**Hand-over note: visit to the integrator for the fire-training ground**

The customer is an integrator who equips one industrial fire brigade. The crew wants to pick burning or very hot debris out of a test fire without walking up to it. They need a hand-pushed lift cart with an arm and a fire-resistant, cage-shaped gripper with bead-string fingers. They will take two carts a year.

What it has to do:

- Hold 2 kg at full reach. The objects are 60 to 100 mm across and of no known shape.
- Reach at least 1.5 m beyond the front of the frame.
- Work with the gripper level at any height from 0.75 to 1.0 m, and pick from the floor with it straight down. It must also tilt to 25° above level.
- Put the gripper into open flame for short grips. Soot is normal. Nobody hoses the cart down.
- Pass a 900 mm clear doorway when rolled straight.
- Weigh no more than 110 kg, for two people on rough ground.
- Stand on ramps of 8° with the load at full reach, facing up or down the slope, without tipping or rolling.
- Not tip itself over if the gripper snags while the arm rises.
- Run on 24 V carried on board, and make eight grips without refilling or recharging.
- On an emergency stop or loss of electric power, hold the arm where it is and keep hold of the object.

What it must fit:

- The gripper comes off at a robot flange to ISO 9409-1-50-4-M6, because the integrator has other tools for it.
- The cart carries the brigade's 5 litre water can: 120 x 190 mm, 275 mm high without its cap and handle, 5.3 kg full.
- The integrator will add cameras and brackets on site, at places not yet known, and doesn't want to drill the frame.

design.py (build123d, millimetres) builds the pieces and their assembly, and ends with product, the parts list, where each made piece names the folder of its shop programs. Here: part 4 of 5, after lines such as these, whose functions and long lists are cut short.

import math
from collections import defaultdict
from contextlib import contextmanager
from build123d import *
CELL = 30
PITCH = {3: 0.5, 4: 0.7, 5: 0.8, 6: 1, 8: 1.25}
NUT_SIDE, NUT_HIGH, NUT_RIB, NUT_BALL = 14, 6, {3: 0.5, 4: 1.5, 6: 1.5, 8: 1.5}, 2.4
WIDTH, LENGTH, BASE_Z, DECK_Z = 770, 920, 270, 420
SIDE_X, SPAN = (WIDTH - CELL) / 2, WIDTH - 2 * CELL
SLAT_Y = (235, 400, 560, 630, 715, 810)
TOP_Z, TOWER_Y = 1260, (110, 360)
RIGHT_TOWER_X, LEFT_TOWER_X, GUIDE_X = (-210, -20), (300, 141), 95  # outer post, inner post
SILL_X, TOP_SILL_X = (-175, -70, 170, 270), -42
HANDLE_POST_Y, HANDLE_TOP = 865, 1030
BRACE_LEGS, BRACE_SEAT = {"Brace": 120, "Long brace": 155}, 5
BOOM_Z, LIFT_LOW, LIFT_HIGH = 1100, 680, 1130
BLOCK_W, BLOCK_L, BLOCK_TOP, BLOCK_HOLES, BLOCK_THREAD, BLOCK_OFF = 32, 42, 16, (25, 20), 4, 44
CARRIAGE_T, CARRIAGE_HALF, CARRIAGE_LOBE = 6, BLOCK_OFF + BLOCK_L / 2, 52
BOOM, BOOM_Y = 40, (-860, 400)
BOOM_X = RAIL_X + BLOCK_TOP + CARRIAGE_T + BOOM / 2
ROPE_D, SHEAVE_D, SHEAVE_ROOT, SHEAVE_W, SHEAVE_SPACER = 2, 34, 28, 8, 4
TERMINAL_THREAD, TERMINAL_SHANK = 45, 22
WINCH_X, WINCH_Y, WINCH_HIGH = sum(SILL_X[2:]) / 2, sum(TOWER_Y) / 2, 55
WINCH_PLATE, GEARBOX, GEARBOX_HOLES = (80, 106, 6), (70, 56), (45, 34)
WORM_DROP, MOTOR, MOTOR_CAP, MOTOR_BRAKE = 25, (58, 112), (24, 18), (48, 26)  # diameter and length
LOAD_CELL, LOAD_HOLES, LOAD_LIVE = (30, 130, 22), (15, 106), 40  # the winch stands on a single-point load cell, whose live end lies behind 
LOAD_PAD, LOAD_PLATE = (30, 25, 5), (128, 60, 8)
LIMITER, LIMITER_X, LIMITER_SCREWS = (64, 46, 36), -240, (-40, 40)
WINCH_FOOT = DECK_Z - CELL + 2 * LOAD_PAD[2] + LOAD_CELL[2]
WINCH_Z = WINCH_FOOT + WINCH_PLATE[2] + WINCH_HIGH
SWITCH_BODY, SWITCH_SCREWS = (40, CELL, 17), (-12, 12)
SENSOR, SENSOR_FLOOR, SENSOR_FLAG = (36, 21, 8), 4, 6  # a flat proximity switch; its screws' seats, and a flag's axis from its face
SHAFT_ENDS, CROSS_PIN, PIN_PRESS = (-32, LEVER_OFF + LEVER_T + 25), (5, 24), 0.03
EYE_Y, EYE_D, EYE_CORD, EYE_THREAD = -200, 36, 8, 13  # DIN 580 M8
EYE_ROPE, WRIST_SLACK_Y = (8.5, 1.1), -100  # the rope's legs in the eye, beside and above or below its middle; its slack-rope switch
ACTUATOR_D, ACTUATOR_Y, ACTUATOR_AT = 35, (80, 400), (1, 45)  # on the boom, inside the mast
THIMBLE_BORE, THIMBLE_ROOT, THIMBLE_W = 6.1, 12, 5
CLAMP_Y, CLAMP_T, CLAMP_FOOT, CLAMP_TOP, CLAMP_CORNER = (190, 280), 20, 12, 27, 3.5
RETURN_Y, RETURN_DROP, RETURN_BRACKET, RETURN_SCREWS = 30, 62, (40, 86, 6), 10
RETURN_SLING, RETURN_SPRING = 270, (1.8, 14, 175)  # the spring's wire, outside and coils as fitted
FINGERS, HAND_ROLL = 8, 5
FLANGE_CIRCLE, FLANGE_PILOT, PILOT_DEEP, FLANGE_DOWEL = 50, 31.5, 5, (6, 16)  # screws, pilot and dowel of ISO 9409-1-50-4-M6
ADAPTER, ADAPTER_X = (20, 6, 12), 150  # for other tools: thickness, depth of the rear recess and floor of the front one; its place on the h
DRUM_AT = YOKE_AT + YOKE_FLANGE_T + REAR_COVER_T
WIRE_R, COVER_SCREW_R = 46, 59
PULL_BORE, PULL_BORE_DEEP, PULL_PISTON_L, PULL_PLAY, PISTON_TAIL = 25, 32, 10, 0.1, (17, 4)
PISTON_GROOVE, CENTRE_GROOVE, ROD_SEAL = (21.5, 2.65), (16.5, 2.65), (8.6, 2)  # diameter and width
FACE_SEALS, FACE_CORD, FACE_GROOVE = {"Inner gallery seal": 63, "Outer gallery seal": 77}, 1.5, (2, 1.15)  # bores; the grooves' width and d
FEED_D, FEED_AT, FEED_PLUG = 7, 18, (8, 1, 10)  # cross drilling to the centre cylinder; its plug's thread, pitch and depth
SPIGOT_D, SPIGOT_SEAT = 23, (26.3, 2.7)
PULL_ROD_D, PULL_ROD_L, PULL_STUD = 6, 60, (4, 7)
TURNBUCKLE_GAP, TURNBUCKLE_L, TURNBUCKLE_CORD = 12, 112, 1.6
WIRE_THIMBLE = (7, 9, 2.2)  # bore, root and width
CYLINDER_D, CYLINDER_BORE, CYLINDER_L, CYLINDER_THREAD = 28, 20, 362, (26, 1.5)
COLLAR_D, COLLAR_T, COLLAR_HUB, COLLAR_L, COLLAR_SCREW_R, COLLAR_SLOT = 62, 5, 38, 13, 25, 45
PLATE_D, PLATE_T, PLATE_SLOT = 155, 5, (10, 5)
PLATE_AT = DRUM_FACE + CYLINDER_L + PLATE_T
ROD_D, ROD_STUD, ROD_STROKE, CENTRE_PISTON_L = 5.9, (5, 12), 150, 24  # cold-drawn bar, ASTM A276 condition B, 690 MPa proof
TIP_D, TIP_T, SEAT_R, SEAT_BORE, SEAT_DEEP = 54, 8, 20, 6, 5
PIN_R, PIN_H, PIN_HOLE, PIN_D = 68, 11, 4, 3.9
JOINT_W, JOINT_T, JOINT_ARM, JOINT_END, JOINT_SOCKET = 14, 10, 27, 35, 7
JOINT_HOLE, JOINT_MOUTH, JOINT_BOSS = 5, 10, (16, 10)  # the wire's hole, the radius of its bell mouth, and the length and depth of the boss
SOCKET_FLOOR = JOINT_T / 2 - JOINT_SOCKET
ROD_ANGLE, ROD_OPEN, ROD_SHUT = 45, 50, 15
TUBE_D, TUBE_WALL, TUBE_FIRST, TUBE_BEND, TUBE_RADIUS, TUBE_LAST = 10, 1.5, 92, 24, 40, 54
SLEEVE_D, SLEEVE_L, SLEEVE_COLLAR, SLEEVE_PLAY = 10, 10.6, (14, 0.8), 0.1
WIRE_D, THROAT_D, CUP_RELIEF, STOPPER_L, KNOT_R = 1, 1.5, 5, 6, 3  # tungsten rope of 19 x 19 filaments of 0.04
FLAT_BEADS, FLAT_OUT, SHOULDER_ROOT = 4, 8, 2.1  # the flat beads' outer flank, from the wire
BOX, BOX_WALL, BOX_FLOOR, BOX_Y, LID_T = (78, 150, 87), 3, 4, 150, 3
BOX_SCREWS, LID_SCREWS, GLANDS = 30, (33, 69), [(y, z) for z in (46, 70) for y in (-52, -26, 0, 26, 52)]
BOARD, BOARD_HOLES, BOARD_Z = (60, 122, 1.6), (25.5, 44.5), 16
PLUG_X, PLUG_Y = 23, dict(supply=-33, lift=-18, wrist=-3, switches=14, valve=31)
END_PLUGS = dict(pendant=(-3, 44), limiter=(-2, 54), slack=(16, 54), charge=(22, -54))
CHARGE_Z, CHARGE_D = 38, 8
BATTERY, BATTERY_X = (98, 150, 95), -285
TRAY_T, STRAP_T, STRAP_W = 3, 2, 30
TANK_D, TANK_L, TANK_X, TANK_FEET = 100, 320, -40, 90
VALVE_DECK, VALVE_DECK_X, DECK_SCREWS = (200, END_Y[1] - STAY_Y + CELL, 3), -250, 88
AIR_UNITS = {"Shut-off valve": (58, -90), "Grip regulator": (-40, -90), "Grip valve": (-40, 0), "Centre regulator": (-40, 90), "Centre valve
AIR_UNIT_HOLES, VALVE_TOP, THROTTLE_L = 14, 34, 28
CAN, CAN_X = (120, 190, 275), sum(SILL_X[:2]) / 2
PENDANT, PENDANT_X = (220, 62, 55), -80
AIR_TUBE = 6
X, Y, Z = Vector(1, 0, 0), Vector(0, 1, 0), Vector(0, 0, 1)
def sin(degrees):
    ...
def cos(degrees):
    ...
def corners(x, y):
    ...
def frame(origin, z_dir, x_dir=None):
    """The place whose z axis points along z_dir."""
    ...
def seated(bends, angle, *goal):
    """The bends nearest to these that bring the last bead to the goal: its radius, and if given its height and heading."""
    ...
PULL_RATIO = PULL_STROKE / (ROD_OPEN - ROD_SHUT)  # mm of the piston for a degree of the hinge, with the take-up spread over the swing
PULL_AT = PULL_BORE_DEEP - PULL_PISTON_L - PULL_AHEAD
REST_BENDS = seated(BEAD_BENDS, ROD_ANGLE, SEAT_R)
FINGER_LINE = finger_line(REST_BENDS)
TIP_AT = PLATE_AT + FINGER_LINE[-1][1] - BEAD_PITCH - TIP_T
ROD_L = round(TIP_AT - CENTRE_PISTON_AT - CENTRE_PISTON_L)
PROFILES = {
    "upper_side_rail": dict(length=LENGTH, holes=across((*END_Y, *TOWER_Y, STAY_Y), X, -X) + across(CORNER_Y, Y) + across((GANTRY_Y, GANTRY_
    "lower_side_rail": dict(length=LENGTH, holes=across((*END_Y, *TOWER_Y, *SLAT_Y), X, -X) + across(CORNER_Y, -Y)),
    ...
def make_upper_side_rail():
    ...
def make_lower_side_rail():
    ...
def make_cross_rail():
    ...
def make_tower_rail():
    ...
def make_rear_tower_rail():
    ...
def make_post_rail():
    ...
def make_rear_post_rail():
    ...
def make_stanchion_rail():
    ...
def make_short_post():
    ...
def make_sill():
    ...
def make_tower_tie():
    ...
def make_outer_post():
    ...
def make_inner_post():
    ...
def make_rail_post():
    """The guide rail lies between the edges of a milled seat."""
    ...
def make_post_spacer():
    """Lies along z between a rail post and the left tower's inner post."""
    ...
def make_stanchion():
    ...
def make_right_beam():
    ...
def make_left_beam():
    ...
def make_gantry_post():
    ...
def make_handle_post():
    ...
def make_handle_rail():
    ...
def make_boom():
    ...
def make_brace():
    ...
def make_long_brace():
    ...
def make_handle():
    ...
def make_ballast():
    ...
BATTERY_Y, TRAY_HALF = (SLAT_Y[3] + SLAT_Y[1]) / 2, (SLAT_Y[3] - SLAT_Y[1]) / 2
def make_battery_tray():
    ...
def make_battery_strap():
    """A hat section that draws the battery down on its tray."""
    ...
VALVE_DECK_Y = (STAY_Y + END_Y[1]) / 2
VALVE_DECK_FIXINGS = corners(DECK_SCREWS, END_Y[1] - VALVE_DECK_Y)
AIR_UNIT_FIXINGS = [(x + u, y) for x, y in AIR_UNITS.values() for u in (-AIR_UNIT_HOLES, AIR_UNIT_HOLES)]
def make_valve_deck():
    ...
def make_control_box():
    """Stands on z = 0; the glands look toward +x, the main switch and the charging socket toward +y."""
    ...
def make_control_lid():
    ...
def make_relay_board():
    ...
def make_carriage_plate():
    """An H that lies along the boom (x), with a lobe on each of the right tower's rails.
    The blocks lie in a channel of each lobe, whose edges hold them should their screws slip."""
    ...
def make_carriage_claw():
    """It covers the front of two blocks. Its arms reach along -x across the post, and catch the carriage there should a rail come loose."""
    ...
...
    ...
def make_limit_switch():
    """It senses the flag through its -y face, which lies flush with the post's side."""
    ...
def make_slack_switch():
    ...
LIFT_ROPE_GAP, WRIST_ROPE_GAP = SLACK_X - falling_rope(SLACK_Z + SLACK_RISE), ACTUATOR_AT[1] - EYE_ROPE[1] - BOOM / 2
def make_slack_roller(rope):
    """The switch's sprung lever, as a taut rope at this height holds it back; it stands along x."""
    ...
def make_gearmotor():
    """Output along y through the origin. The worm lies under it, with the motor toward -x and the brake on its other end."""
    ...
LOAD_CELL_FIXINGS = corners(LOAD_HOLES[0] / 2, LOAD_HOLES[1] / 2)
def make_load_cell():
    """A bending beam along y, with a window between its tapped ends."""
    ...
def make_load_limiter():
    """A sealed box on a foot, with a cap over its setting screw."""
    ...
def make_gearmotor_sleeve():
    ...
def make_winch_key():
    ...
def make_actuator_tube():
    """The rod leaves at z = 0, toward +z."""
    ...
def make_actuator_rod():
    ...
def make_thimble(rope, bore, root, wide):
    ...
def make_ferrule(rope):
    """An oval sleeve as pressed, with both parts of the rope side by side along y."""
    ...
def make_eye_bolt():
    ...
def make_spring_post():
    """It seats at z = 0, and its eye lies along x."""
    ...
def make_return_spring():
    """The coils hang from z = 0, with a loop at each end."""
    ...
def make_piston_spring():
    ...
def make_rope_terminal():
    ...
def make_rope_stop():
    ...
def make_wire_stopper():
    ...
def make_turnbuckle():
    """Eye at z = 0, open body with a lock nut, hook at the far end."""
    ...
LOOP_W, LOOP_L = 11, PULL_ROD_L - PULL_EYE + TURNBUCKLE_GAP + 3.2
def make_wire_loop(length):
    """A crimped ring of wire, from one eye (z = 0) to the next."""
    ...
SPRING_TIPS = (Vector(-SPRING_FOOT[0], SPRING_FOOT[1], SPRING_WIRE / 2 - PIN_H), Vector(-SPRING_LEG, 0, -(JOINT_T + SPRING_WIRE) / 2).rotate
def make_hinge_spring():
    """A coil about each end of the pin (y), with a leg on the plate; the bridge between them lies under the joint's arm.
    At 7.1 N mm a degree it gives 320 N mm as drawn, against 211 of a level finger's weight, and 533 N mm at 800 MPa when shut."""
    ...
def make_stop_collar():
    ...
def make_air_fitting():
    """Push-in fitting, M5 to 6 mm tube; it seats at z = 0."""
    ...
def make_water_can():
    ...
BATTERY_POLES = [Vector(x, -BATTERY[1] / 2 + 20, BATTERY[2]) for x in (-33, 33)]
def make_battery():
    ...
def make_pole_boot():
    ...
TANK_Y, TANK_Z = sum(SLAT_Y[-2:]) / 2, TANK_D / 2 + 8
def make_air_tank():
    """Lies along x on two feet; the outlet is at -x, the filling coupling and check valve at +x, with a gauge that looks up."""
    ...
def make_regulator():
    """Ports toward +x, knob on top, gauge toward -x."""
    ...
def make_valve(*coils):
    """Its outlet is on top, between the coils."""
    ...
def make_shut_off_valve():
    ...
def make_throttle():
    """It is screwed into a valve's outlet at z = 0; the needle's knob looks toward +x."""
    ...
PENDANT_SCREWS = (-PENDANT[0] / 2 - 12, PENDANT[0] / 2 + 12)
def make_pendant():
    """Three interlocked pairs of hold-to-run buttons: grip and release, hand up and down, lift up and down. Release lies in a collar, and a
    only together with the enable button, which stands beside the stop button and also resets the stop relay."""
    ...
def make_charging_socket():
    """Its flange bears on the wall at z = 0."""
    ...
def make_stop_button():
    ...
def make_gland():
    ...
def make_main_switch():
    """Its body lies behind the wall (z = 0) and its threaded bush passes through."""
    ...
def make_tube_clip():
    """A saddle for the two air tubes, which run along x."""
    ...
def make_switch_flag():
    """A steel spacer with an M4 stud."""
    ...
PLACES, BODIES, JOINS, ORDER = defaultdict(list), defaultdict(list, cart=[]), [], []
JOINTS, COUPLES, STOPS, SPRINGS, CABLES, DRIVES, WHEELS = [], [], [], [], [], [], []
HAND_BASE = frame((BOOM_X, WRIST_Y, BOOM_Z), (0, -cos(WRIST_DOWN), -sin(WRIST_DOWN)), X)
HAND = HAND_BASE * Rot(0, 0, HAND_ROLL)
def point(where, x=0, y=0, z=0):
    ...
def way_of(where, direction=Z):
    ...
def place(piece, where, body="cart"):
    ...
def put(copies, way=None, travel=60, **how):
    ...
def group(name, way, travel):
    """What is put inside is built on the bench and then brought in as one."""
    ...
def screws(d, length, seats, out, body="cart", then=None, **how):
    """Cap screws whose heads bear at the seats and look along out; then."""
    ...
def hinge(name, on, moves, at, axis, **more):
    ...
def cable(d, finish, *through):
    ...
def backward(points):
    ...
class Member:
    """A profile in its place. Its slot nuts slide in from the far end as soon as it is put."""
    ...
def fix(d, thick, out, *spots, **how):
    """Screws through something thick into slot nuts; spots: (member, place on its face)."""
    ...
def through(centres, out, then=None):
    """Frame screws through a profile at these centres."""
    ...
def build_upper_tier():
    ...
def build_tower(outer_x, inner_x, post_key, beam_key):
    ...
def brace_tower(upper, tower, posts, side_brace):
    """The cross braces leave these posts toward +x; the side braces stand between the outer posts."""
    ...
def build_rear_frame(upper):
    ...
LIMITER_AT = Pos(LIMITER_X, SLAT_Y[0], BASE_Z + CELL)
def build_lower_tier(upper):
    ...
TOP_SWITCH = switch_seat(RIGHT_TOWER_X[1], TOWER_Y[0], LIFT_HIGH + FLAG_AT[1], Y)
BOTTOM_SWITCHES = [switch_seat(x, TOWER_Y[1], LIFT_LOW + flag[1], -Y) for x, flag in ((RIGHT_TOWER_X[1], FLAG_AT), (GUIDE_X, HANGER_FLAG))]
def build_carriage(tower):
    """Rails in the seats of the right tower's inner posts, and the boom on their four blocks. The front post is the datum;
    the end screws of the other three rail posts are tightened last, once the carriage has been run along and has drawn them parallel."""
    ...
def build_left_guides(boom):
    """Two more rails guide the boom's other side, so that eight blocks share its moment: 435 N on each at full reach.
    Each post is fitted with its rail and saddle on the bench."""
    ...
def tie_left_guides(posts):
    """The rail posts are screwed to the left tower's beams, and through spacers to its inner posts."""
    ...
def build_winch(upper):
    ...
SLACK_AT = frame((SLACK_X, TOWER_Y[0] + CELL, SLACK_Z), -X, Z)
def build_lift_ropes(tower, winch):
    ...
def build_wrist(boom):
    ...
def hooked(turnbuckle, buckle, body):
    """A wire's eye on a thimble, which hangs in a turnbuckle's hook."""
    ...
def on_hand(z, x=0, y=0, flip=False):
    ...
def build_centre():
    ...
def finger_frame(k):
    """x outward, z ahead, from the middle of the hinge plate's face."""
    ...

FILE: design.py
def build_finger(k):
    base, name, pull = finger_frame(k), f"finger {k + 1}", f"pull {k + 1}"
    ahead, outward, axis = way_of(base), way_of(base, X), way_of(base, Y)
    pin = base * Pos(PIN_R, 0, PIN_H)
    joint_at = pin * Rot(0, ROD_ANGLE, 0)
    tube_at = joint_at * Pos(-JOINT_ARM, 0, SOCKET_FLOOR)
    beads = [base * Pos(r, 0, h) * Rot(0, heading, 0) for r, h, heading in FINGER_LINE]
    along_pin = lambda y: frame(point(pin, y=y), axis, ahead)
    with group(f"hinge {k + 1}", ahead, 30):
        put(place("Clevis", base * Pos(PIN_R, 0, 0), "hand"))
        spring = put(place("Hinge spring", pin, "hand"), ahead, 25)
        with group(f"root {k + 1}", way_of(tube_at), 30):
            joint = put(place("Hinge joint", joint_at, name))
            tube = put(place("Support rod", tube_at, name), way_of(tube_at), 15)
            elbow = put(place("Elbow", beads[0], name), way_of(beads[0]), 15)
        put(place("Hinge pin", along_pin(0), "hand"), axis, 55)
        for out in (axis, -axis):
            put(place("Spring sleeve", frame(pin.position + out * (CLEVIS_Y[1] + SLEEVE_PLAY / 2), out, ahead), "hand"), out, 15)
        put([place("E-clip", along_pin(y) * Rot(0, 0, 180), "hand") for y in (-PIN_SPAN / 2 - 0.65, PIN_SPAN / 2 + 0.05)], ahead, 12)
    screws(3, 10, [point(base, PIN_R, y, -PLATE_T) for y in CLEVIS_SCREWS], -ahead, "hand")
    JOINS.extend([[tube, joint, "weld"], [tube, elbow, "weld"]])  # TIG, in a fixture that holds the bend and the elbow square to the pin
    hinge(name, "hand", name, pin.position, axis, range=[ROD_SHUT - ROD_ANGLE, ROD_OPEN - ROD_ANGLE])
    # The wire shuts the hinge against its spring until the object or the heel stops it, and then locks the beads; the ratio is the mean of the swing
    STOPS.append({"joint": name, "at": ROD_SHUT - ROD_ANGLE, "between": [joint, "Hinge plate-1"]})
    COUPLES.append({"follows": name, "drive": pull, "ratio": 1 / PULL_RATIO, "cable": True})
    SPRINGS.append({"copy": spring, "from": ["hand", point(pin, *SPRING_TIPS[0])], "to": [name, point(pin, *SPRING_TIPS[1])]})
    rod_end = DRUM_AT + PULL_AT + PULL_PISTON_L + PULL_ROD_L - PLATE_AT
    buckle = base * Pos(WIRE_R, 0, rod_end + TURNBUCKLE_GAP)
    turnbuckle = put(place("Turnbuckle", buckle, pull), outward, 30)
    ring = put(place("Wire loop", base * Pos(WIRE_R, 0, rod_end + PULL_EYE - PULL_ROD_L + WIRE_D / 2), pull), in_place="threaded")
    JOINS.extend([ring, eye, "linked"] for eye in (turnbuckle, f"Pull rod-{k + 1}"))
    socket_at = frame(point(base, SEAT_R, 0, TIP_AT + TIP_T - PLATE_AT), -ahead)
    bodies = [name, *(f"bead {k + 1} {n}" for n in range(1, len(beads)))]
    # A flat bead swings from its shoulder to 30 degrees inward, and a cup bead 30 degrees each way, until its skirt meets the bead before it.
    # Each holds 0.5 N m by friction once the wire is pulled.
    for n, (bead, on, body) in enumerate(zip(beads, bodies, bodies[1:])):
        hinge(body, on, body, bead.position, way_of(beads[-1]) if body == bodies[-1] else axis, slack=True, type="hinge" if n <= FLAT_BEADS else "ball")
    JOINS.append([put(place("Tip socket", socket_at, "centre"), ahead, 12), "Tip plate-1", "press"])
    for n in range(len(beads) - 1, FLAT_BEADS, -1):
        put(place("Cup bead" if n > FLAT_BEADS + 1 else "Link bead", beads[n], bodies[n]), -way_of(beads[n]), 12)
    for n in range(FLAT_BEADS, 0, -1):
        put(place("Flat bead", beads[n], bodies[n]), axis, 18)
    flats = [elbow, *(BODIES[body][0] for body in bodies[1:FLAT_BEADS + 2])]
    STOPS.extend({"joint": body, "at": bend, "between": pair} for body, bend, *pair in zip(bodies[1:], REST_BENDS, flats, flats[1:]))
    stopper = frame(point(base, SEAT_R, 0, TIP_AT - PLATE_AT), -ahead)
    put(place("Wire stopper", stopper, "centre"), -ahead, 12)
    # The wire is knotted behind its stopper, so that it holds when heat eases the swage
    knot = [("centre", point(stopper, 0.6 * a / 90, KNOT_R * (1 - cos(a)), STOPPER_L + KNOT_R * (1.2 + sin(a))), way_of(stopper, (0.1, sin(a), cos(a)))) for a in range(0, 361, 90)]
    mouth = point(joint_at, JOINT_HOLE / 2 + JOINT_MOUTH - JOINT_ARM, 0, SOCKET_FLOOR)
    round_mouth = [(name, mouth + way_of(base, (-cos(a), 0, sin(a))) * (JOINT_MOUTH + WIRE_D / 2), way_of(base, (sin(a), 0, cos(a)))) for a in (0, ROD_ANGLE)]
    cable(WIRE_D, "tungsten", *hooked(turnbuckle, buckle, pull), *round_mouth, (name, point(tube_at, z=TUBE_FIRST), way_of(tube_at)), (name, point(beads[0], z=-TUBE_LAST), way_of(beads[0])),
          *[(body, bead.position, way_of(bead)) for body, bead in zip(bodies, beads)], *[("centre", point(stopper, z=z), -ahead) for z in (0, STOPPER_L)], *knot)


BOX_AT = Pos(BOX[0] / 2 - WIDTH / 2, BOX_Y, DECK_Z)
SWITCH_AT = frame(point(BOX_AT, 0, BOX[1] / 2 - BOX_WALL, GLANDS[-1][1]), Y)
CHARGE_AT = frame(point(BOX_AT, 0, BOX[1] / 2, CHARGE_Z), Y)
DECK_AT = Pos(VALVE_DECK_X, VALVE_DECK_Y, DECK_Z)
PENDANT_AT = frame((PENDANT_X, HANDLE_POST_Y + CELL / 2, HANDLE_TOP - CELL / 2), Y)
CLIP_Y, RAIL_CLIP_X, BOOM_TIE_Y = (-460, -380), (-345, -300), (-420, -30)
ARCH = [((-18, -590, 75), (-0.1, -1, 1)), ((-27, -700, 112), (0, -1, 0.1)), ((-32, -830, 88), (0, -1, -0.4))]  # the tubes' slack over the wrist, from the boom's axis


def arch(side):
    return [("boom", Vector(at) + (BOOM_X + 3.2 * side, 0, BOOM_Z), way) for at, way in ARCH]


def port(piece, x=0, y=0, z=20):
    """A place on one of the air units."""
    return point(DECK_AT, *AIR_UNITS[piece], VALVE_DECK[2]) + (x, y, z)


def build_equipment(upper, handle_rail, boom):
    box = put(place("Control box", BOX_AT), Z)
    fix(4, BOX_FLOOR, Z, *[(upper[-1], (-SIDE_X, BOX_Y + y, DECK_Z)) for y in (-BOX_SCREWS, BOX_SCREWS)])
    put(place("Relay board", BOX_AT * Pos(0, 0, BOARD_Z)), Z, 90)
    put([place("Tapping screw", BOX_AT * Pos(x, y, BOARD_Z + BOARD[2])) for x, y in corners(*BOARD_HOLES)], Z, 20)
    put(place("Charging socket", CHARGE_AT), Y, 20)
    put(place("Socket nut", frame(point(CHARGE_AT, z=-BOX_WALL), -Y)), -Y, 15)
    put([place("Gland", frame(point(BOX_AT, BOX[0] / 2, y, z), X)) for y, z in GLANDS], X, 15)
    put([place("Gland nut", frame(point(BOX_AT, BOX[0] / 2 - BOX_WALL, y, z), -X)) for y, z in GLANDS], -X, 12)
    put(place("Main switch", SWITCH_AT), -Y, 32)
    put(place("Gland nut", SWITCH_AT * Pos(0, 0, BOX_WALL)), Y, 30)
    put(place("Control lid", BOX_AT * Pos(0, 0, BOX[2])), Z)
    put([place("Tapping screw", BOX_AT * Pos(x, y, BOX[2] + LID_T)) for x, y in corners(*LID_SCREWS)], Z, 20)
    with group("air set", Z, 100):
        put(place("Valve deck", DECK_AT))
        put([place(piece, Pos(port(piece, z=0))) for piece in AIR_UNITS], Z)
        put([place("Throttle", Pos(port(valve, z=VALVE_TOP))) for valve in ("Grip valve", "Centre valve")], Z, 30)
        screws(4, 10, [point(DECK_AT, x, y) for x, y in AIR_UNIT_FIXINGS], -Z)
    fix(6, VALVE_DECK[2], Z, *[(upper[VALVE_DECK_Y + y], point(DECK_AT, x, y)) for x, y in VALVE_DECK_FIXINGS])
    put([place("Pendant", PENDANT_AT), place("Stop button", PENDANT_AT * Pos(70, 0, PENDANT[2]))], Y)
    fix(6, 4, Y, *[(handle_rail, point(PENDANT_AT, x)) for x in PENDANT_SCREWS])
    stowed = Vector(ADAPTER_X, HANDLE_POST_Y + CELL / 2, HANDLE_TOP - CELL / 2)
    put(place("Tool adapter", frame(stowed, Y)), Y)
    fix(6, ADAPTER[2], Y, (handle_rail, stowed))
    for member, spots, along, body in ((boom, [(BOOM_X, y, BOOM_Z + BOOM / 2) for y in CLIP_Y], Y, "boom"), (handle_rail, [(x, HANDLE_POST_Y, HANDLE_TOP) for x in RAIL_CLIP_X], X, "cart")):
        put([place("Tube clip", frame(spot, Z, along), body) for spot in spots], Z, 20)
        fix(4, 5, Z, *[(member, spot) for spot in spots], body=body)
    can = put(place("Water can", Pos(CAN_X, sum(TOWER_Y) / 2, DECK_Z)), Z, 900)
    JOINS.extend([can, upper["sill", x].copy, "rests"] for x in SILL_X[:2])
    lashing = [((4, CAN[2] + 2), X), ((34, CAN[2] - 2), (1, 0, -1)), ((62, CAN[2] - 50), -Z), ((62, 30), -Z), ((69.5, -5), -Z), ((69.5, -26), -Z), ((60, -32), -X)]  # a cord through its handle and round the sills
    half = lambda side: [("cart", (CAN_X + side * x, WINCH_Y + 25, DECK_Z + z), (Vector(way).X, 0, side * Vector(way).Z)) for (x, z), way in lashing]
    cable(3, "black rubber", ("cart", (CAN_X, WINCH_Y + 25, DECK_Z - 32), -X), *half(-1)[::-1], *half(1), ("cart", (CAN_X, WINCH_Y + 25, DECK_Z - 32), -X))


def lay_air_tubes():
    """Tank, shut-off valve, filter regulator and grip valve. One outlet of this feeds the drum; the other feeds the centre cylinder,
    through the low-pressure regulator and the centre valve."""
    blue, tank = "#3a78c8 plastic", Vector(TANK_X - TANK_L / 2 - 18, TANK_Y, BASE_Z + CELL + TANK_Z)
    inlet = port("Shut-off valve", 20, 10)
    cable(AIR_TUBE, blue, ("cart", tank, -X), ("cart", tank + (-30, -32, 0), -Y), ("cart", tank + (0, -62, 0), X), ("cart", tank + (60, -62, 8), (1, 0, 0.4)),
          ("cart", inlet + (45, 0, -30), Z), ("cart", inlet + X * 15, -X), ("cart", inlet, -X))
    for first, second in (("Grip regulator", "Grip valve"), ("Grip valve", "Centre regulator")):
        cable(AIR_TUBE, blue, ("cart", port(first, 19, 10), X), ("cart", port(first, 56, 45), Y), ("cart", port(second, 19, -10), -X))
    cable(AIR_TUBE, blue, ("cart", port("Shut-off valve", -20, -10), -X), ("cart", port("Grip regulator", 20, -10), -X))
    cable(AIR_TUBE, blue, ("cart", port("Centre regulator", 20, 10), X), ("cart", port("Centre valve", -19, 10), X))
    ahead, up, on_clamps = way_of(HAND), way_of(HAND_BASE, Y), BOOM_Z + ACTUATOR_AT[1] + CLAMP_TOP + 6
    for side, valve, (x, y) in zip((1, -1), ("Grip valve", "Centre valve"), AIR_PORTS):
        start = port(valve, z=VALVE_TOP + THROTTLE_L)
        rail, boom = HANDLE_POST_Y - 10 * side, BOOM_X + 10 * side
        top, on_boom, fitting = HANDLE_TOP + 6, BOOM_Z + BOOM / 2 + 6, on_hand(DRUM_AT - 8, x, y).position
        cable(AIR_TUBE, blue, ("cart", start, Z), ("cart", start + Z * 20, Z), ("cart", (-392, 826 - 6 * side, 660), Z), ("cart", (-394, rail - 24, 1020), Z), ("cart", (-378, rail - 4, top + 8), X),
              *[("cart", (x, rail, top), X) for x in RAIL_CLIP_X], ("cart", (-262 + 6 * side, rail - 30, top), -Y), ("cart", (-250 + 8 * side, rail - 65, 960), -Z),
              ("cart", (boom - 150, 700, 770), (0.5, -1, 0)), ("boom", (boom - 30, 510, 1060), (0.2, -0.4, 1)),
              *[("boom", (boom + ACTUATOR_AT[0], y, on_clamps), -Y) for y in (ACTUATOR_Y[1], *CLAMP_Y[::-1])], ("boom", (BOOM_X - 12 + 4 * side, EYE_Y + 40, on_clamps - 2), -Y),
              *[("boom", (boom, y, on_boom), -Y) for y in CLIP_Y[::-1]], *arch(side),
              ("hand", fitting - ahead * 52 + up * 12, ahead - up * 0.3), ("hand", fitting - ahead * 12, ahead), ("hand", fitting, ahead))
    round_boom = [((0, 30), X), ((12, 29.5), X), ((21, 18), -Z), ((21, -17), -Z), ((17, -21), -X), ((-17, -21), -X), ((-21, -17), Z), ((-21, 18), Z), ((-12, 29.5), X), ((0, 30), X)]
    hanging = [((0, 21), X), ((18, 21), X), ((21.5, 17), -Z), ((23, -35), -Z), ((0, -62), -X), ((-23, -35), Z), ((-21.5, 17), Z), ((-18, 21), X), ((0, 21), X)]
    for y, tie in zip(BOOM_TIE_Y, (round_boom, hanging)):
        cable(1.6, "white plastic", *[("boom", (BOOM_X + x, y, BOOM_Z + z), way) for (x, z), way in tie])
    for (_, at, way), finish in zip(arch(0), ("black rubber", blue)):
        tie = frame(at, way)
        cable(1.6, finish, *[("boom", point(tie, 7.5 * sin(a), 4.5 * cos(a)), way_of(tie, (cos(a), -sin(a), 0))) for a in (20, 90, 180, 270)], ("boom", point(tie, 0, 9), way_of(tie, Y)),
              ("boom", point(tie, -15, 55), way_of(tie, (-0.4, 1, 0))))


def lay_wiring():
    def end_plug(name, along=0):
        return point(BOX_AT, *END_PLUGS[name], BOARD_Z + BOARD[2]) + X * along

    def lead(d, finish, gland, plug, *onward):
        """From a plug on the board, out through a gland."""
        wall, plug = point(BOX_AT, BOX[0] / 2, *GLANDS[gland]), plug if isinstance(plug, Vector) else point(BOX_AT, PLUG_X, PLUG_Y[plug], BOARD_Z + BOARD[2])
        cable(d, finish, ("cart", plug, Z), ("cart", wall - X * 10, X), ("cart", wall + X * 24, X), *[step if isinstance(step[0], str) else ("cart", *step) for step in onward])

    red, black, grey = "#b82222 plastic", "black rubber", "#55585c plastic"
    poles = [Vector(BATTERY_X, BATTERY_Y, BASE_Z + CELL + TRAY_T + 20) + pole for pole in BATTERY_POLES]
    lead(4, red, 9, point(SWITCH_AT, 4, 0, -20), ((-264, 236, 484), Y), ((-262, 410, 455), Y), (poles[1], -Z))
    cable(3, red, ("cart", point(SWITCH_AT, -4, 0, -20), -Y), ("cart", point(BOX_AT, 0, -20, 55), -Y), ("cart", point(BOX_AT, PLUG_X, PLUG_Y["supply"] - 4, BOARD_Z + BOARD[2]), -Z))
    lead(4, black, 4, "supply", ((-266, 234, 460), Y), ((-310, 410, 450), Y), (poles[0], -Z))
    lead(6, red, 0, "lift", ((-255, 76, 448), (1, -0.8, -0.6)), ((-190, 62, 425), X), ((0, 62, 425), X),
         ((30, 95, 425), Y), ((30, 200, 428), Y), ((WINCH_X - GEARBOX[0] / 2 - MOTOR[1], WINCH_Y, WINCH_Z - WORM_DROP - 6), X))

    def drop(seat, aside=0):
        """From a switch down the face of its post, and out on to the deck."""
        top = point(seat, z=SENSOR[2] / 2) + (aside, 0, -SENSOR[0] / 2)
        foot = Vector(top.X, top.Y, DECK_Z + 4)
        return [("cart", top, -Z), ("cart", foot + Z * 16, -Z), ("cart", foot + way_of(seat) * 16, way_of(seat))]

    lead(4, grey, 5, "switches", ((-245, 76, 462), (1, -0.5, -1.5)), ((-190, 72, 424), X), ((-66, 72, 424), X), ((-46, 92, 424), Y), ((-46, 145, 424), Y), ((-30, 161, 424), X), *backward(drop(TOP_SWITCH, 6)))
    lead(4, grey, 6, "switches", ((-252, 104, 492), (0.4, -1, -0.3)), ((-234, 82, 462), (0.6, -0.3, -1)), ((-190, 80, 424), X), ((-70, 80, 424), X), ((-54, 96, 424), Y), ((-54, 250, 424), Y),
         *backward(drop(BOTTOM_SWITCHES[0])))
    cable(4, grey, *drop(BOTTOM_SWITCHES[0], 8), ("cart", (8, 305, 424), X), ("cart", (GUIDE_X - 20, 305, 424), X), *backward(drop(BOTTOM_SWITCHES[1])))
    cable(4, grey, *drop(BOTTOM_SWITCHES[1], 8), ("cart", (GUIDE_X + 28, 305, 424), X), ("cart", (250, 305, 424), X), ("cart", (276, 295, 455), (0, -0.4, 1)), ("cart", (276, 230, 520), (0, -1, 0.4)),
          ("cart", point(SLACK_AT, -60, 0, 9), Z), ("cart", point(SLACK_AT, -SWITCH_BODY[0] / 2, 0, 9), Z))
    for finish, pole, pin in ((red, 1.5, 0), (black, -1.5, 4)):
        cable(2, finish, ("cart", point(CHARGE_AT, pole, 0, -13), -Y), ("cart", point(BOX_AT, 2 * pole, 0, 46 - pin / 2), -Y), ("cart", end_plug("charge", pin), -Z))
    cable(3, red, ("cart", point(SWITCH_AT, 4, 5, -20), -Y), ("cart", point(BOX_AT, 8, -25, 60), -Y), ("cart", end_plug("charge", -4), -Z))
    limiter = lambda end: point(LIMITER_AT, end * LIMITER[0] / 2, 0, LIMITER[2] / 2)
    lead(5, grey, 2, end_plug("limiter"), ((-264, 156, 435), -Z), ((-305, 200, 335), (-0.3, 1, -0.6)), (limiter(-1), X))
    tail = Vector(WINCH_X, WINCH_Y + (LOAD_LIVE + LOAD_FIXED - LOAD_CELL[1]) / 2, WINCH_FOOT - LOAD_PAD[2] - LOAD_CELL[2] / 2)
    cable(4, grey, ("cart", tail, -Y), ("cart", tail + (0, -25, -25), -Z), *[("cart", (x, SLAT_Y[0] - 9, BASE_Z + CELL + 2.5), -X) for x in (130, -140)], ("cart", limiter(1), -X))
    aft = lambda x: [((x, 250, 440), Y), ((x, 375, 426), Y), ((x + 34, 470, 428), Y), ((x + 34, 580, 428), Y)]  # clear of the battery's way out
    coil = lambda valve, x, y: port(valve, x, y, VALVE_TOP + 22)
    lead(5, grey, 3, "valve", *aft(-238), ((-232, 660, 480), Y), ((-262, 725, 508), (-1, 1, 0)), (coil("Grip valve", 4, -38), -Z))
    cable(3, grey, ("cart", coil("Grip valve", -5, -38), Z), ("cart", port("Grip valve", -24, 0, 80), Y), ("cart", coil("Grip valve", -5, 38), -Z))
    cable(3, grey, ("cart", coil("Grip valve", 5, 38), Z), ("cart", port("Grip valve", 50, 45, 80), X), ("cart", coil("Centre valve", 0, -38), -Z))
    lead(6, black, 8, end_plug("pendant"), ((-246, 212, 480), Y), *aft(-246)[1:],
         ((-285, 672, 548), (-1, 1, 1)), ((-342, 830, 690), (0, 1, 1)), ((-342, 886, 800), Z), ((-342, 886, 970), Z), ((-300, 900, 1015), X), (point(PENDANT_AT, -PENDANT[0] / 2, 0, 25), X))
    to_boom = [*aft(-254)[1:], ((-300, 665, 540), (-1, 1, 1)), ((-378, 815, 700), Z), ((-378, 838, 1030), Z),
               *[((x, HANDLE_POST_Y, HANDLE_TOP + 16), X) for x in RAIL_CLIP_X], ((-240, 835, HANDLE_TOP + 16), -Y), ((-225, 800, 960), -Z), ((-85, 700, 760), (0.5, -1, 0))]
    lead(5, black, 1, "wrist", ((-254, 180, 450), Y), *to_boom,
         ("boom", (BOOM_X, 500, 1040), (0.1, -0.4, 1)), ("boom", (BOOM_X + ACTUATOR_AT[0], ACTUATOR_Y[1], BOOM_Z + ACTUATOR_AT[1]), -Y))
    back, rear = WRIST_SLACK_Y + SWITCH_BODY[0] / 2, BOOM_Y[1]  # the slack switch's cable lies in the boom's top slot, under the actuator
    in_slot = [("boom", (BOOM_X, y, BOOM_Z + BOOM / 2 + z), -Y) for y, z in ((rear + 5, 3.5), (rear - 10, 3.5), (rear - 45, -5), (back + 35, -5), (back, 4))]
    lead(4, grey, 7, end_plug("slack"), ((-255, 186, 474), (0, 1, -0.4)), *[(Vector(at) + (-2, -4, 5), way) for at, way in to_boom], ("boom", (BOOM_X - 5, 494, 1036), (0.1, -0.4, 1)), *in_slot)


def build():
    upper = build_upper_tier()
    right = build_tower(*RIGHT_TOWER_X, "rail_post", "right_beam")
    boom = build_carriage(right)
    guides = build_left_guides(boom)
    winch = build_winch(upper)
    left = build_tower(*LEFT_TOWER_X, "inner_post", "left_beam")
    Member("sill", (TOP_SILL_X, TOWER_Y[0] + CELL / 2, TOP_Z - CELL / 2), Y, Z)
    for y, out in zip(TOWER_Y, (-Y, Y)):
        through([(TOP_SILL_X, y, TOP_Z - CELL / 2)], out)
    tie_left_guides(guides)
    handle_rail = build_rear_frame(upper)
    build_lower_tier(upper)
    brace_tower(upper, right, right["outer"], "Brace")
    brace_tower(upper, left, left["inner"], "Long brace")
    build_lift_ropes(left, winch)
    build_equipment(upper, handle_rail, boom)
    build_wrist(boom)
    build_centre()
    for k in range(FINGERS):
        build_finger(k)
    lay_air_tubes()
    lay_wiring()
    for steps in (ORDER, *(step["steps"] for step in ORDER if "group" in step)):
        steps[:] = [step for step in steps if step.get("put", True)]


def copies_of(piece, shape):
    return [where * shape for where in PLACES[piece]]


def made(material, finish, *names, **more):
    return {name: {"folder": name.lower().replace(" ", "_"), "material": material, "finish": finish, **more} for name in names}


def unit(name, finish, material, grams, **more):
    return {"bought": name, "finish": finish, "material": material, "grams": grams, **more}


def thread(male, d, start, end, pitch=None):
    return {"male": male, "d": d, "pitch": pitch or PITCH[d], "from": Vector(start), "to": Vector(end)}


def grip(retreat, pull):
    """The hand's joints with the tip drawn back and the wires pulled so far; the beads follow, seated at both ends."""
    radius, height, heading = FINGER_LINE[-2]
    bends = seated(REST_BENDS[:-1], ROD_ANGLE - pull / PULL_RATIO, radius, height - retreat, heading)
    move = {"centre rod": -retreat}
    for k in range(1, FINGERS + 1):
        move[f"pull {k}"] = -pull
        for n, (rest, bend) in enumerate(zip(REST_BENDS, bends)):
            move[f"bead {k} {n + 1}" + ".turn" * (n > FLAT_BEADS)] = round(rest - bend, 4)
    return move


if __name__ == "__main__":
    build()
    assembly = Compound(children=[
        *copies_of("Upper side rail", make_upper_side_rail()),  # Upper side rail
        *copies_of("Cross rail", make_cross_rail()),  # Cross rail
        *copies_of("Tower rail", make_tower_rail()),  # Tower rail
        *copies_of("Rear tower rail", make_rear_tower_rail()),  # Rear tower rail
        *copies_of("Sill", make_sill()),  # Sill
        *copies_of("Tower tie", make_tower_tie()),  # Tower tie
        *copies_of("Screw M8x35", make_screw(8, 35)),  # Screw M8x35
        *copies_of("Outer post", make_outer_post()),  # Outer post
        *copies_of("Inner post", make_inner_post()),  # Inner post
        *copies_of("Rail post", make_rail_post()),  # Rail post
        *copies_of("Right beam", make_right_beam()),  # Right beam
        *copies_of("Guide block", make_guide_block()),  # Guide block
        *copies_of("Guide rail", make_guide_rail()),  # Guide rail
        *copies_of("Slot nut M3", make_slot_nut(3)),  # Slot nut M3
        *copies_of("Screw M3x12", make_screw(3, 12)),  # Screw M3x12
        *copies_of("Buffer", make_buffer()),  # Buffer
        *copies_of("Slot nut M4", make_slot_nut(4)),  # Slot nut M4
        *copies_of("Screw M4x12", make_screw(4, 12)),  # Screw M4x12
        *copies_of("Bottom switch", make_limit_switch()),  # Bottom switch
        *copies_of("Top switch", make_limit_switch()),  # Top switch
        *copies_of("Boom", make_boom()),  # Boom
        *copies_of("Carriage plate", make_carriage_plate()),  # Carriage plate
        *copies_of("Carriage claw", make_carriage_claw()),  # Carriage claw
        *copies_of("Saddle", make_saddle()),  # Saddle
        *copies_of("Slot nut M6", make_slot_nut(6)),  # Slot nut M6
        *copies_of("Screw M6x16", make_screw(6, 16)),  # Screw M6x16
        *copies_of("Switch flag", make_switch_flag()),  # Switch flag
        *copies_of("Washer M3", sleeve(*WASHER_M3)),  # Washer M3
        *copies_of("Screw M3x10", make_screw(3, 10)),  # Screw M3x10
        *copies_of("Hanger", make_hanger()),  # Hanger
        *copies_of("Screw M6x45", make_screw(6, 45)),  # Screw M6x45
        *copies_of("Nut M5", make_nut(*NUTS["Nut M5"])),  # Nut M5
        *copies_of("Rope terminal", make_rope_terminal()),  # Rope terminal
        *copies_of("Boom cap", make_end_cap(BOOM)),  # Boom cap
        *copies_of("Drum guard", make_drum_guard()),  # Drum guard
        *copies_of("Lift gearmotor", make_gearmotor()),  # Lift gearmotor
        *copies_of("Gearmotor sleeve", make_gearmotor_sleeve()),  # Gearmotor sleeve
        *copies_of("Winch plate", make_winch_plate()),  # Winch plate
        *copies_of("Load plate", make_load_plate()),  # Load plate
        *copies_of("Load spacer", make_load_spacer()),  # Load spacer
        *copies_of("Load cell", make_load_cell()),  # Load cell
        *copies_of("Load limiter", make_load_limiter()),  # Load limiter
        *copies_of("Screw M5x14", make_screw(5, 14)),  # Screw M5x14
        *copies_of("Winch shaft", make_winch_shaft()),  # Winch shaft
        *copies_of("Winch key", make_winch_key()),  # Winch key
        *copies_of("Winch drum", make_winch_drum()),  # Winch drum
        *copies_of("Set screw M5x6", make_set_screw(5, 6)),  # Set screw M5x6
        *copies_of("Rope stop", make_rope_stop()),  # Rope stop
        *copies_of("Left beam", make_left_beam()),  # Left beam
        *copies_of("Post spacer", make_post_spacer()),  # Post spacer
        *copies_of("End cap", make_end_cap(CELL)),  # End cap
        *copies_of("Gantry post", make_gantry_post()),  # Gantry post
        *copies_of("Handle post", make_handle_post()),  # Handle post
        *copies_of("Handle rail", make_handle_rail()),  # Handle rail
        *copies_of("Handle", make_handle()),  # Handle
        *copies_of("Brace", make_brace()),  # Brace
        *copies_of("Long brace", make_long_brace()),  # Long brace
        *copies_of("Screw M6x12", make_screw(6, 12)),  # Screw M6x12
        *copies_of("Short post", make_short_post()),  # Short post
        *copies_of("Lower side rail", make_lower_side_rail()),  # Lower side rail
        *copies_of("Post rail", make_post_rail()),  # Post rail
        *copies_of("Rear post rail", make_rear_post_rail()),  # Rear post rail
        *copies_of("Stanchion rail", make_stanchion_rail()),  # Stanchion rail
        *copies_of("Battery tray", make_battery_tray()),  # Battery tray
        *copies_of("Battery", make_battery()),  # Battery
        *copies_of("Pole boot", make_pole_boot()),  # Pole boot
        *copies_of("Battery strap", make_battery_strap()),  # Battery strap
        *copies_of("Air tank", make_air_tank()),  # Air tank
        *copies_of("Screw M6x10", make_screw(6, 10)),  # Screw M6x10
        *copies_of("Stanchion", make_stanchion()),  # Stanchion
        *copies_of("Ballast", make_ballast()),  # Ballast
        *copies_of("Slot nut M8", make_slot_nut(8)),  # Slot nut M8
        *copies_of("Screw M8x20", make_screw(8, 20)),  # Screw M8x20

        *copies_of("Caster tyre", make_caster_tyre()),  # Caster tyre
        *copies_of("Caster plate", make_caster_plate()),  # Caster plate
        *copies_of("Caster race", make_caster_race()),  # Caster race
        *copies_of("Caster fork", make_caster_fork()),  # Caster fork
        *copies_of("Caster rim", make_caster_rim()),  # Caster rim
        *copies_of("Caster axle nut", make_nut(*AXLE_NUT)),  # Caster axle nut
        *copies_of("Braked caster tyre", make_caster_tyre()),  # Braked caster tyre
        *copies_of("Braked caster plate", make_caster_plate()),  # Braked caster plate
        *copies_of("Braked caster race", make_caster_race()),  # Braked caster race
        *copies_of("Braked caster fork", make_braked_fork()),  # Braked caster fork
        *copies_of("Braked caster rim", make_caster_rim()),  # Braked caster rim
        *copies_of("Braked caster axle nut", make_nut(*AXLE_NUT)),  # Braked caster axle nut
        *copies_of("Brake pedal", make_brake_pedal()),  # Brake pedal
        *copies_of("Screw M8x12", make_screw(8, 12)),  # Screw M8x12
        *copies_of("Sheave stand", make_sheave_stand()),  # Sheave stand
        *copies_of("Head block", make_head_block()),  # Head block
        *copies_of("Sheave boss", make_sheave_boss()),  # Sheave boss
        *copies_of("Rope keeper", make_rope_keeper()),  # Rope keeper
        *copies_of("Sheave spacer", make_sheave_spacer()),  # Sheave spacer
        *copies_of("Sheave", make_sheave()),  # Sheave
        *copies_of("Bearing outer ring", make_bearing_outer()),  # Bearing outer ring
        *copies_of("Bearing inner ring", make_bearing_inner()),  # Bearing inner ring
        *copies_of("Screw M5x50", make_screw(5, 50)),  # Screw M5x50
        *copies_of("Slack switch", make_slack_switch()),  # Slack switch
        *copies_of("Slack roller", make_slack_roller(LIFT_ROPE_GAP)),  # Slack roller
        *copies_of("Control box", make_control_box()),  # Control box
        *copies_of("Charging socket", make_charging_socket()),  # Charging socket
        *copies_of("Socket nut", make_nut(CHARGE_D, 11, 2.5)),  # Socket nut
        *copies_of("Relay board", make_relay_board()),  # Relay board
        *copies_of("Tapping screw", make_tapping_screw()),  # Tapping screw
        *copies_of("Gland", make_gland()),  # Gland
        *copies_of("Gland nut", make_nut(12, 15, 4)),  # Gland nut
        *copies_of("Main switch", make_main_switch()),  # Main switch
        *copies_of("Control lid", make_control_lid()),  # Control lid
        *copies_of("Valve deck", make_valve_deck()),  # Valve deck
        *copies_of("Shut-off valve", make_shut_off_valve()),  # Shut-off valve
        *copies_of("Grip regulator", make_regulator()),  # Grip regulator
        *copies_of("Grip valve", make_valve(-38, 38)),  # Grip valve
        *copies_of("Centre regulator", make_regulator()),  # Centre regulator
        *copies_of("Centre valve", make_valve(-38)),  # Centre valve
        *copies_of("Throttle", make_throttle()),  # Throttle
        *copies_of("Screw M4x10", make_screw(4, 10)),  # Screw M4x10
        *copies_of("Pendant", make_pendant()),  # Pendant
        *copies_of("Stop button", make_stop_button()),  # Stop button
        *copies_of("Tool adapter", make_tool_adapter()),  # Tool adapter
        *copies_of("Tube clip", make_tube_clip()),  # Tube clip
        *copies_of("Water can", make_water_can()),  # Water can
        *copies_of("Cheek", make_cheek()),  # Cheek
        *copies_of("Wrist bush", make_wrist_bush()),  # Wrist bush
        *copies_of("Screw M6x18", make_screw(6, 18)),  # Screw M6x18
        *copies_of("Drum", make_drum()),  # Drum
        *copies_of("Feed plug", make_set_screw(FEED_PLUG[0], FEED_PLUG[0])),  # Feed plug
        *copies_of("Rod seal", make_o_ring(6, 1.5)),  # Rod seal
        *copies_of("Spigot seal", make_o_ring(SPIGOT_D, 2)),  # Spigot seal
        *copies_of("Inner gallery seal", make_o_ring(FACE_SEALS["Inner gallery seal"], FACE_CORD)),  # Inner gallery seal
        *copies_of("Outer gallery seal", make_o_ring(FACE_SEALS["Outer gallery seal"], FACE_CORD)),  # Outer gallery seal
        *copies_of("Front cover", make_front_cover()),  # Front cover
        *copies_of("Pull piston", make_pull_piston()),  # Pull piston
        *copies_of("Piston seal", make_o_ring(PISTON_GROOVE[0], 2)),  # Piston seal
        *copies_of("Pull rod", make_pull_rod()),  # Pull rod
        *copies_of("Piston spring", make_piston_spring()),  # Piston spring
        *copies_of("Air fitting", make_air_fitting()),  # Air fitting
        *copies_of("Rear cover", make_rear_cover()),  # Rear cover
        *copies_of("Screw M4x20", make_screw(4, 20)),  # Screw M4x20
        *copies_of("Yoke", make_yoke()),  # Yoke
        *copies_of("Flange dowel", make_dowel(*FLANGE_DOWEL)),  # Flange dowel
        *copies_of("Screw M6x35", make_screw(6, 35)),  # Screw M6x35
        *copies_of("Wrist shaft", make_wrist_shaft()),  # Wrist shaft
        *copies_of("Wrist lever", make_wrist_lever()),  # Wrist lever
        *copies_of("Cross pin", make_dowel(*CROSS_PIN)),  # Cross pin
        *copies_of("Wrist stop", make_wrist_stop()),  # Wrist stop
        *copies_of("Lever boss", make_lever_boss()),  # Lever boss
        *copies_of("Sheave journal", make_sheave_journal()),  # Sheave journal
        *copies_of("Sheave bush", make_sheave_bush()),  # Sheave bush
        *copies_of("Sheave washer", sleeve(*SHEAVE_WASHER)),  # Sheave washer
        *copies_of("Screw M5x35", make_screw(5, 35)),  # Screw M5x35
        *copies_of("Actuator clamp", make_actuator_clamp()),  # Actuator clamp
        *copies_of("Screw M6x20", make_screw(6, 20)),  # Screw M6x20
        *copies_of("Wrist actuator", make_actuator_tube()),  # Wrist actuator
        *copies_of("Actuator rod", make_actuator_rod()),  # Actuator rod
        *copies_of("Screw M5x20", make_screw(5, 20)),  # Screw M5x20
        *copies_of("Eye bolt", make_eye_bolt()),  # Eye bolt
        *copies_of("Wrist slack switch", make_slack_switch()),  # Wrist slack switch
        *copies_of("Wrist slack roller", make_slack_roller(WRIST_ROPE_GAP)),  # Wrist slack roller
        *copies_of("Nut M8", make_nut(*NUTS["Nut M8"])),  # Nut M8
        *copies_of("Rope thimble", make_thimble(ROPE_D, THIMBLE_BORE, THIMBLE_ROOT, THIMBLE_W)),  # Rope thimble
        *copies_of("Screw M6x30", make_screw(6, 30)),  # Screw M6x30
        *copies_of("Lock nut M6", make_lock_nut()),  # Lock nut M6
        *copies_of("Rope ferrule", make_ferrule(ROPE_D)),  # Rope ferrule
        *copies_of("Return bracket", make_return_bracket()),  # Return bracket
        *copies_of("Screw M6x14", make_screw(6, 14)),  # Screw M6x14
        *copies_of("Spring post", make_spring_post()),  # Spring post
        *copies_of("Turnbuckle", make_turnbuckle()),  # Turnbuckle
        *copies_of("Return spring", make_return_spring()),  # Return spring
        *copies_of("Wire sling", make_wire_loop(RETURN_SLING)),  # Wire sling
        *copies_of("Wire loop", make_wire_loop(LOOP_L)),  # Wire loop
        *copies_of("Wire ferrule", make_ferrule(WIRE_D)),  # Wire ferrule
        *copies_of("Wire thimble", make_thimble(WIRE_D, *WIRE_THIMBLE)),  # Wire thimble
        *copies_of("Cylinder flange", make_cylinder_flange()),  # Cylinder flange
        *copies_of("Washer M4", sleeve(*WASHER_M4)),  # Washer M4
        *copies_of("Screw M4x16", make_screw(4, 16)),  # Screw M4x16
        *copies_of("Cylinder", make_cylinder()),  # Cylinder
        *copies_of("Piston rod", make_piston_rod()),  # Piston rod
        *copies_of("Centre piston", make_centre_piston()),  # Centre piston
        *copies_of("Centre seal", make_o_ring(CENTRE_GROOVE[0], 2)),  # Centre seal
        *copies_of("Stop collar", make_stop_collar()),  # Stop collar
        *copies_of("Set screw M4x4", make_set_screw(4, 4)),  # Set screw M4x4
        *copies_of("Hinge plate", make_hinge_plate()),  # Hinge plate
        *copies_of("Rod bush", make_rod_bush()),  # Rod bush
        *copies_of("Clevis", make_clevis()),  # Clevis
        *copies_of("Tip plate", make_tip_plate()),  # Tip plate
        *copies_of("Thin nut M5", make_nut(*NUTS["Thin nut M5"])),  # Thin nut M5
        *copies_of("Spring sleeve", make_spring_sleeve()),  # Spring sleeve
        *copies_of("Hinge spring", make_hinge_spring()),  # Hinge spring
        *copies_of("Hinge joint", make_hinge_joint()),  # Hinge joint
        *copies_of("Support rod", make_support_rod()),  # Support rod
        *copies_of("Elbow", make_elbow()),  # Elbow
        *copies_of("Hinge pin", make_hinge_pin()),  # Hinge pin
        *copies_of("E-clip", make_e_clip()),  # E-clip
        *copies_of("Tip socket", make_tip_socket()),  # Tip socket
        *copies_of("Cup bead", make_cup_bead()),  # Cup bead
        *copies_of("Link bead", make_link_bead()),  # Link bead
        *copies_of("Flat bead", make_flat_bead()),  # Flat bead
        *copies_of("Wire stopper", make_wire_stopper()),  # Wire stopper
    ])

    CASTER = "swivel caster with 2.50-4 pneumatic tyre, 220 mm, 100 kg"
    BRAKED_CASTER = CASTER + ", with a latching foot brake for wheel and swivel"
    CASTER_PARTS = {"plate": ("zinc steel", "steel", 600), "race": ("zinc steel", "steel", 250), "fork": ("#3c3e3a paint", "steel", 750),
                    "axle nut": ("zinc steel", "steel", 15), "rim": ("zinc steel", "steel", 500), "tyre": ("black rubber", "rubber", 620)}
    GUIDE = "linear guide MGN15, 580 mm, with two MGN15C blocks"
    GEARMOTOR = "worm gear motor 24 V 100 W, 50:1, hollow shaft 12 mm, with spring-applied brake"
    ACTUATOR = "tubular lead-screw actuator 24 V 2 A, 750 N, 8 mm/s, stroke 130, self-locking, with end switches"
    BATTERY_PACK = "battery LiFePO4 24 V 6 Ah with 15 A fuse, protection board and thermistor"
    SWITCH = "inductive proximity switch 24 V 200 mA, normally closed, range 5 mm, flat pack 36 x 21 x 8"
    AIR_UNIT_THREADS = [thread(False, 4, (x, 0, 0), (x, 0, 9)) for x in (-AIR_UNIT_HOLES, AIR_UNIT_HOLES)]
    VALVE_THREADS = AIR_UNIT_THREADS + [thread(False, 5, Z * VALVE_TOP, Z * (VALVE_TOP - 6))]
    SLACK_SWITCH = "slack-rope switch 24 V 1 A, with a sprung roller lever of 1.5 N, closed while the rope is taut"
    WRIST_SWITCH = "two-pole " + SLACK_SWITCH
    STATION = "pendant station 24 V, three interlocked pairs of hold-to-run buttons, an enable button and a latching emergency stop"

    product = {
        "name": "Fire-resistant bead-string gripper on a lift cart",
        "yearly": 2,
        "pieces": {
            **made("aluminium 6063-T6", "aluminium", *BRACE_LEGS, *[key.replace("_", " ").capitalize() for key in PROFILES]),
            **made("aluminium 6061-T4", "aluminium", "Handle"),
            **made("aluminium 5052-H32", "aluminium", "Battery tray", "Battery strap", "Valve deck"),
            **made("aluminium 6061-T6", "aluminium", "Hanger", "Sheave stand", "Sheave boss", "Sheave", "Winch plate", "Load plate", "Load spacer", "Winch drum", "Drum guard", "Wrist stop", "Wrist lever", "Lever boss", "Return bracket", "Yoke", "Actuator clamp", "Drum", "Rear cover"),
            **made("aluminium 6061-T6", "black anodised aluminium", "Carriage plate", "Carriage claw", "Saddle", "Post spacer", "Cheek"),
            **made("aluminium 6061-T6", "#5c5c56 paint", "Head block"),
            **made("stainless steel 304", "stainless steel", "Rope keeper", "Sheave journal", "Front cover", "Hinge plate", "Clevis", "Hinge pin", "Hinge joint", "Support rod", "Elbow"),
            **made("aluminium 6061-T6", "aluminium", "Tool adapter", threads=[thread(False, 6, (x, y, 0), (x, y, ADAPTER[0])) for x, y in FLANGE_SCREWS]),
            **made("alloy steel 42CrMo4", "blackened steel", "Winch shaft"),
            **made("mild steel S235", "#2c2e32 paint", "Ballast"),
            **made("stainless steel 420", "stainless steel", "Wrist shaft"),
            **made("stainless steel 304", "stainless steel", "Pull rod", threads=[thread(True, PULL_STUD[0], Z * -1.5, Z * -PULL_STUD[1])]),
            **made("stainless steel 304", "stainless steel", "Piston rod", threads=[
                thread(True, ROD_STUD[0], Z * -1.5, Z * -ROD_STUD[1]), thread(True, ROD_STUD[0], Z * (ROD_L + 1.5), Z * (ROD_L + ROD_STUD[1]))]),
            **made("stainless steel 304", "stainless steel", "Tip plate", threads=[thread(False, ROD_STUD[0], Z * 0, Z * TIP_T)]),
            **made("stainless steel 304", "stainless steel", "Cylinder", threads=[thread(True, CYLINDER_THREAD[0], Z * a, Z * b, CYLINDER_THREAD[1]) for a, b in (
                (THREAD_START, COLLAR_L - CYLINDER_RELIEF[1]), (CYLINDER_L, CYLINDER_L - COLLAR_L + CYLINDER_RELIEF[1]))]),
            **made("stainless steel 304", "stainless steel", "Cylinder flange", threads=[thread(False, CYLINDER_THREAD[0], Z * 0, Z * COLLAR_L, CYLINDER_THREAD[1])]),
            **made("brass C360", "brass", "Pull piston", threads=[thread(False, PULL_STUD[0], Z * PULL_PISTON_L, Z * (PULL_PISTON_L - PULL_TAPPED))]),
            **made("brass C360", "brass", "Centre piston", threads=[thread(False, ROD_STUD[0], Z * CENTRE_PISTON_L, Z * (CENTRE_PISTON_L - CENTRE_TAPPED))]),
            **made("brass C360", "brass", "Rod bush", "Sheave spacer"),
            **made("phosphor bronze", "bronze", "Wrist bush", "Sheave bush", "Spring sleeve"),
            **made("titanium grade 2", "titanium", "Flat bead", "Link bead", "Cup bead", "Tip socket"),
            **made("PA12", "#d8d2c0 plastic", "Control box", "Control lid"),
            **made("FR4", "green plastic", "Relay board"),
            # Screws, set screws and the studs in the pistons are set with threadlocker; in the fire, a nut locks the tip plate
            **{name: {"bought": "ISO4762 " + name.split()[-1], "finish": "stainless steel"} for name in PLACES if name.startswith("Screw")},
            **{name: {"bought": "ISO4026 " + name.split()[-1]} for name in PLACES if name.startswith("Set screw")},
            **{f"Slot nut M{d}": unit(f"slot nut M{d} with spring ball, for 8 mm slot", "zinc steel", "steel", 8, threads=[thread(False, d, Z * NUT_RIB[d], Z * -NUT_HIGH)]) for d in NUT_RIB},
            "Tapping screw": {"bought": "TAPPING 2.9x9.5"},
            **{name: {"bought": ("ISO4035 " if name.startswith("Thin") else "ISO4032 ") + name.split()[-1], "finish": "stainless steel"} for name in NUTS},
            "Lock nut M6": {"bought": "ISO7040 M6", "finish": "stainless steel"},
            **{f"Washer M{d}": {"bought": f"ISO7089 M{d}", "finish": "stainless steel"} for d in (3, 4)},
            "Sheave washer": unit("large washer ISO 7093, 5.3 x 15", "stainless steel", "stainless steel", 1.5),
            "Flange dowel": unit("hardened dowel pin ISO 8734, 6 m6 x 16", "steel", "bearing steel 100Cr6", 3.5),
            "Cross pin": unit("hardened dowel pin ISO 8734, 5 m6 x 24", "steel", "bearing steel 100Cr6", 3.7),
            "E-clip": {"bought": "DIN6799 3.2"},
            "Bearing inner ring": {"bought": "BEARING 625"},
            "Bearing outer ring": {"bought": "BEARING 625"},
            "Rod seal": {"bought": "ORING 6x1.5", "material": "rubber FKM"},
            "Piston seal": {"bought": "ORING 21.5x2", "material": "rubber FKM"},
            "Centre seal": {"bought": "ORING 16.5x2", "material": "rubber FKM"},
            **{name: {"bought": f"ORING {bore}x{FACE_CORD}", "material": "rubber FKM"} for name, bore in FACE_SEALS.items()},
            "Spigot seal": {"bought": "ORING 23x2", "material": "rubber FKM"},
            "Feed plug": unit("taper plug DIN 906 M8x1, with sealant", "stainless steel", "stainless steel", 2, threads=[thread(True, FEED_PLUG[0], Z * 0, Z * -FEED_PLUG[0], FEED_PLUG[1])]),
            "Gland": {"bought": "GLAND M12"},
            "Gland nut": unit("lock nut M12x1.5 for cable gland", "grey plastic", "PA6", 1, threads=[thread(False, 12, Z * 0, Z * 4, 1.5)]),
            "Main switch": unit("toggle switch 24 V 15 A, bush M12", "black plastic", "PA6", 22, threads=[thread(True, 12, Z * 0, Z * 10, 1.5)]),
            "Charging socket": unit("DC socket 5.5 x 2.1, 30 V 3 A, bush M8x1", "black plastic", "PA6", 4, threads=[thread(True, CHARGE_D, Z * 0, Z * -8, 1)]),
            "Socket nut": unit("panel nut M8x1", "nickel", "brass", 1, threads=[thread(False, CHARGE_D, Z * 0, Z * 2.5, 1)]),
            "End cap": unit("end cap for 30 x 30 profile", "#a8a6a0 plastic", "PA6", 3),
            "Boom cap": unit("end cap for 40 x 40 profile", "#c8c8c4 plastic", "PA6", 5),
            **{f"Caster {part}": unit(CASTER, *data) for part, data in CASTER_PARTS.items()},
            **{f"Braked caster {part}": unit(BRAKED_CASTER, *data) for part, data in CASTER_PARTS.items()},
            "Brake pedal": unit(BRAKED_CASTER, "#3c3e3a paint", "steel", 180),
            "Guide rail": unit(GUIDE, "stainless steel", "steel", 610),
            "Guide block": unit(GUIDE, "blackened steel", "steel", 60, threads=[thread(False, 3, (x, y, BLOCK_TOP), (x, y, BLOCK_TOP - BLOCK_THREAD)) for x, y in BLOCK_FIXINGS]),
            "Buffer": unit("rubber end buffer 20 x 20 x 14 with steel foot", "black rubber", "rubber", 10),
            "Bottom switch": unit(SWITCH, "#c8281e plastic", "PBT-GF30", 35),
            "Top switch": unit(SWITCH, "black plastic", "PBT-GF30", 35),
            "Slack switch": unit(SLACK_SWITCH, "black plastic", "PBT-GF30", 45),
            "Slack roller": unit(SLACK_SWITCH, "stainless steel", "stainless steel", 15),
            "Wrist slack switch": unit(WRIST_SWITCH, "black plastic", "PBT-GF30", 45),
            "Wrist slack roller": unit(WRIST_SWITCH, "stainless steel", "stainless steel", 15),
            "Switch flag": unit("hexagon spacer M4 x 10, male", "zinc steel", "steel", 4, threads=[thread(True, 4, Z * 0, Z * -CARRIAGE_T)]),
            "Lift gearmotor": unit(GEARMOTOR, "#2c2e32 paint", "aluminium", 2300, threads=[thread(False, 5, (x, y, -WINCH_HIGH), (x, y, 10 - WINCH_HIGH)) for x, y in GEARBOX_FIXINGS]),
            "Gearmotor sleeve": unit(GEARMOTOR, "steel", "steel", 120),
            "Load cell": unit("single-point load cell 50 kg, 130 x 30 x 22, for platforms to 250 x 350", "aluminium", "aluminium", 190, threads=[
                thread(False, 6, (x, y, 0), (x, y, LOAD_CELL[2])) for x, y in LOAD_CELL_FIXINGS]),
            "Load limiter": unit("load limiter for one load cell, 24 V 1.5 W, its contact open over the set load or without supply", "black plastic", "PC", 90),
            "Winch key": unit("parallel key DIN 6885 A 4x4x40", "steel", "steel", 5),
            "Wrist actuator": unit(ACTUATOR, "aluminium", "aluminium", 850),
            "Actuator rod": unit(ACTUATOR, "stainless steel", "steel", 200),
            "Rope stop": unit("swaged sleeve for 2 mm wire rope", "copper", "copper", 2),
            "Rope thimble": unit("solid round thimble for 2 mm wire rope, bore 6", "stainless steel", "stainless steel", 5),
            "Rope ferrule": unit("oval ferrule for an eye in 2 mm wire rope, pressed", "copper", "copper", 3),
            "Wire ferrule": unit("oval ferrule for an eye in 1 mm wire rope, stainless, pressed", "stainless steel", "stainless steel", 0.4),
            "Wire thimble": unit("round thimble ring for 1 mm wire rope, bore 7, stainless", "stainless steel", "stainless steel", 0.6),
            "Rope terminal": unit("swaged stud terminal M5 for 2 mm wire rope", "stainless steel", "stainless steel", 11, threads=[thread(True, 5, Z * 0, Z * TERMINAL_THREAD)]),
            "Eye bolt": unit("eye bolt DIN 580 M8, polished", "stainless steel", "stainless steel", 50, threads=[thread(True, 8, Z * 0, Z * -EYE_THREAD)]),
            "Spring post": unit("post M5 with eye, for a tension spring", "stainless steel", "stainless steel", 9, threads=[thread(True, 5, Z * 0, Z * -RETURN_BRACKET[2])]),
            "Return spring": unit("tension spring, wire 1.8, outside 14, coils 100 long when free, 0.92 N/mm, initial tension 15 N", "stainless steel", "stainless spring steel 301", 44),
            "Piston spring": unit("compression spring, wire 1.5, outside 21, free length 50, 4 active coils, ends ground", "zinc steel", "spring steel", 5),
            "Wire stopper": unit("swaged stop for 1 mm wire rope, stainless", "stainless steel", "stainless steel", 1),
            "Wire loop": unit("ring of 1 mm stainless wire rope with a crimped sleeve", "stainless steel", "stainless steel", 0.6),
            "Wire sling": unit("long ring of 1 mm stainless wire rope with a crimped sleeve", "stainless steel", "stainless steel", 3),
            "Turnbuckle": unit("turnbuckle M4, hook and eye, with lock nut, stainless", "stainless steel", "stainless steel", 26),
            "Hinge spring": unit("double torsion spring, alloy 718 wire 1.5, aged, coil 14.5, 5.75 turns a side, wound up 45 degrees as fitted", "stainless steel", "stainless spring steel 301", 8),
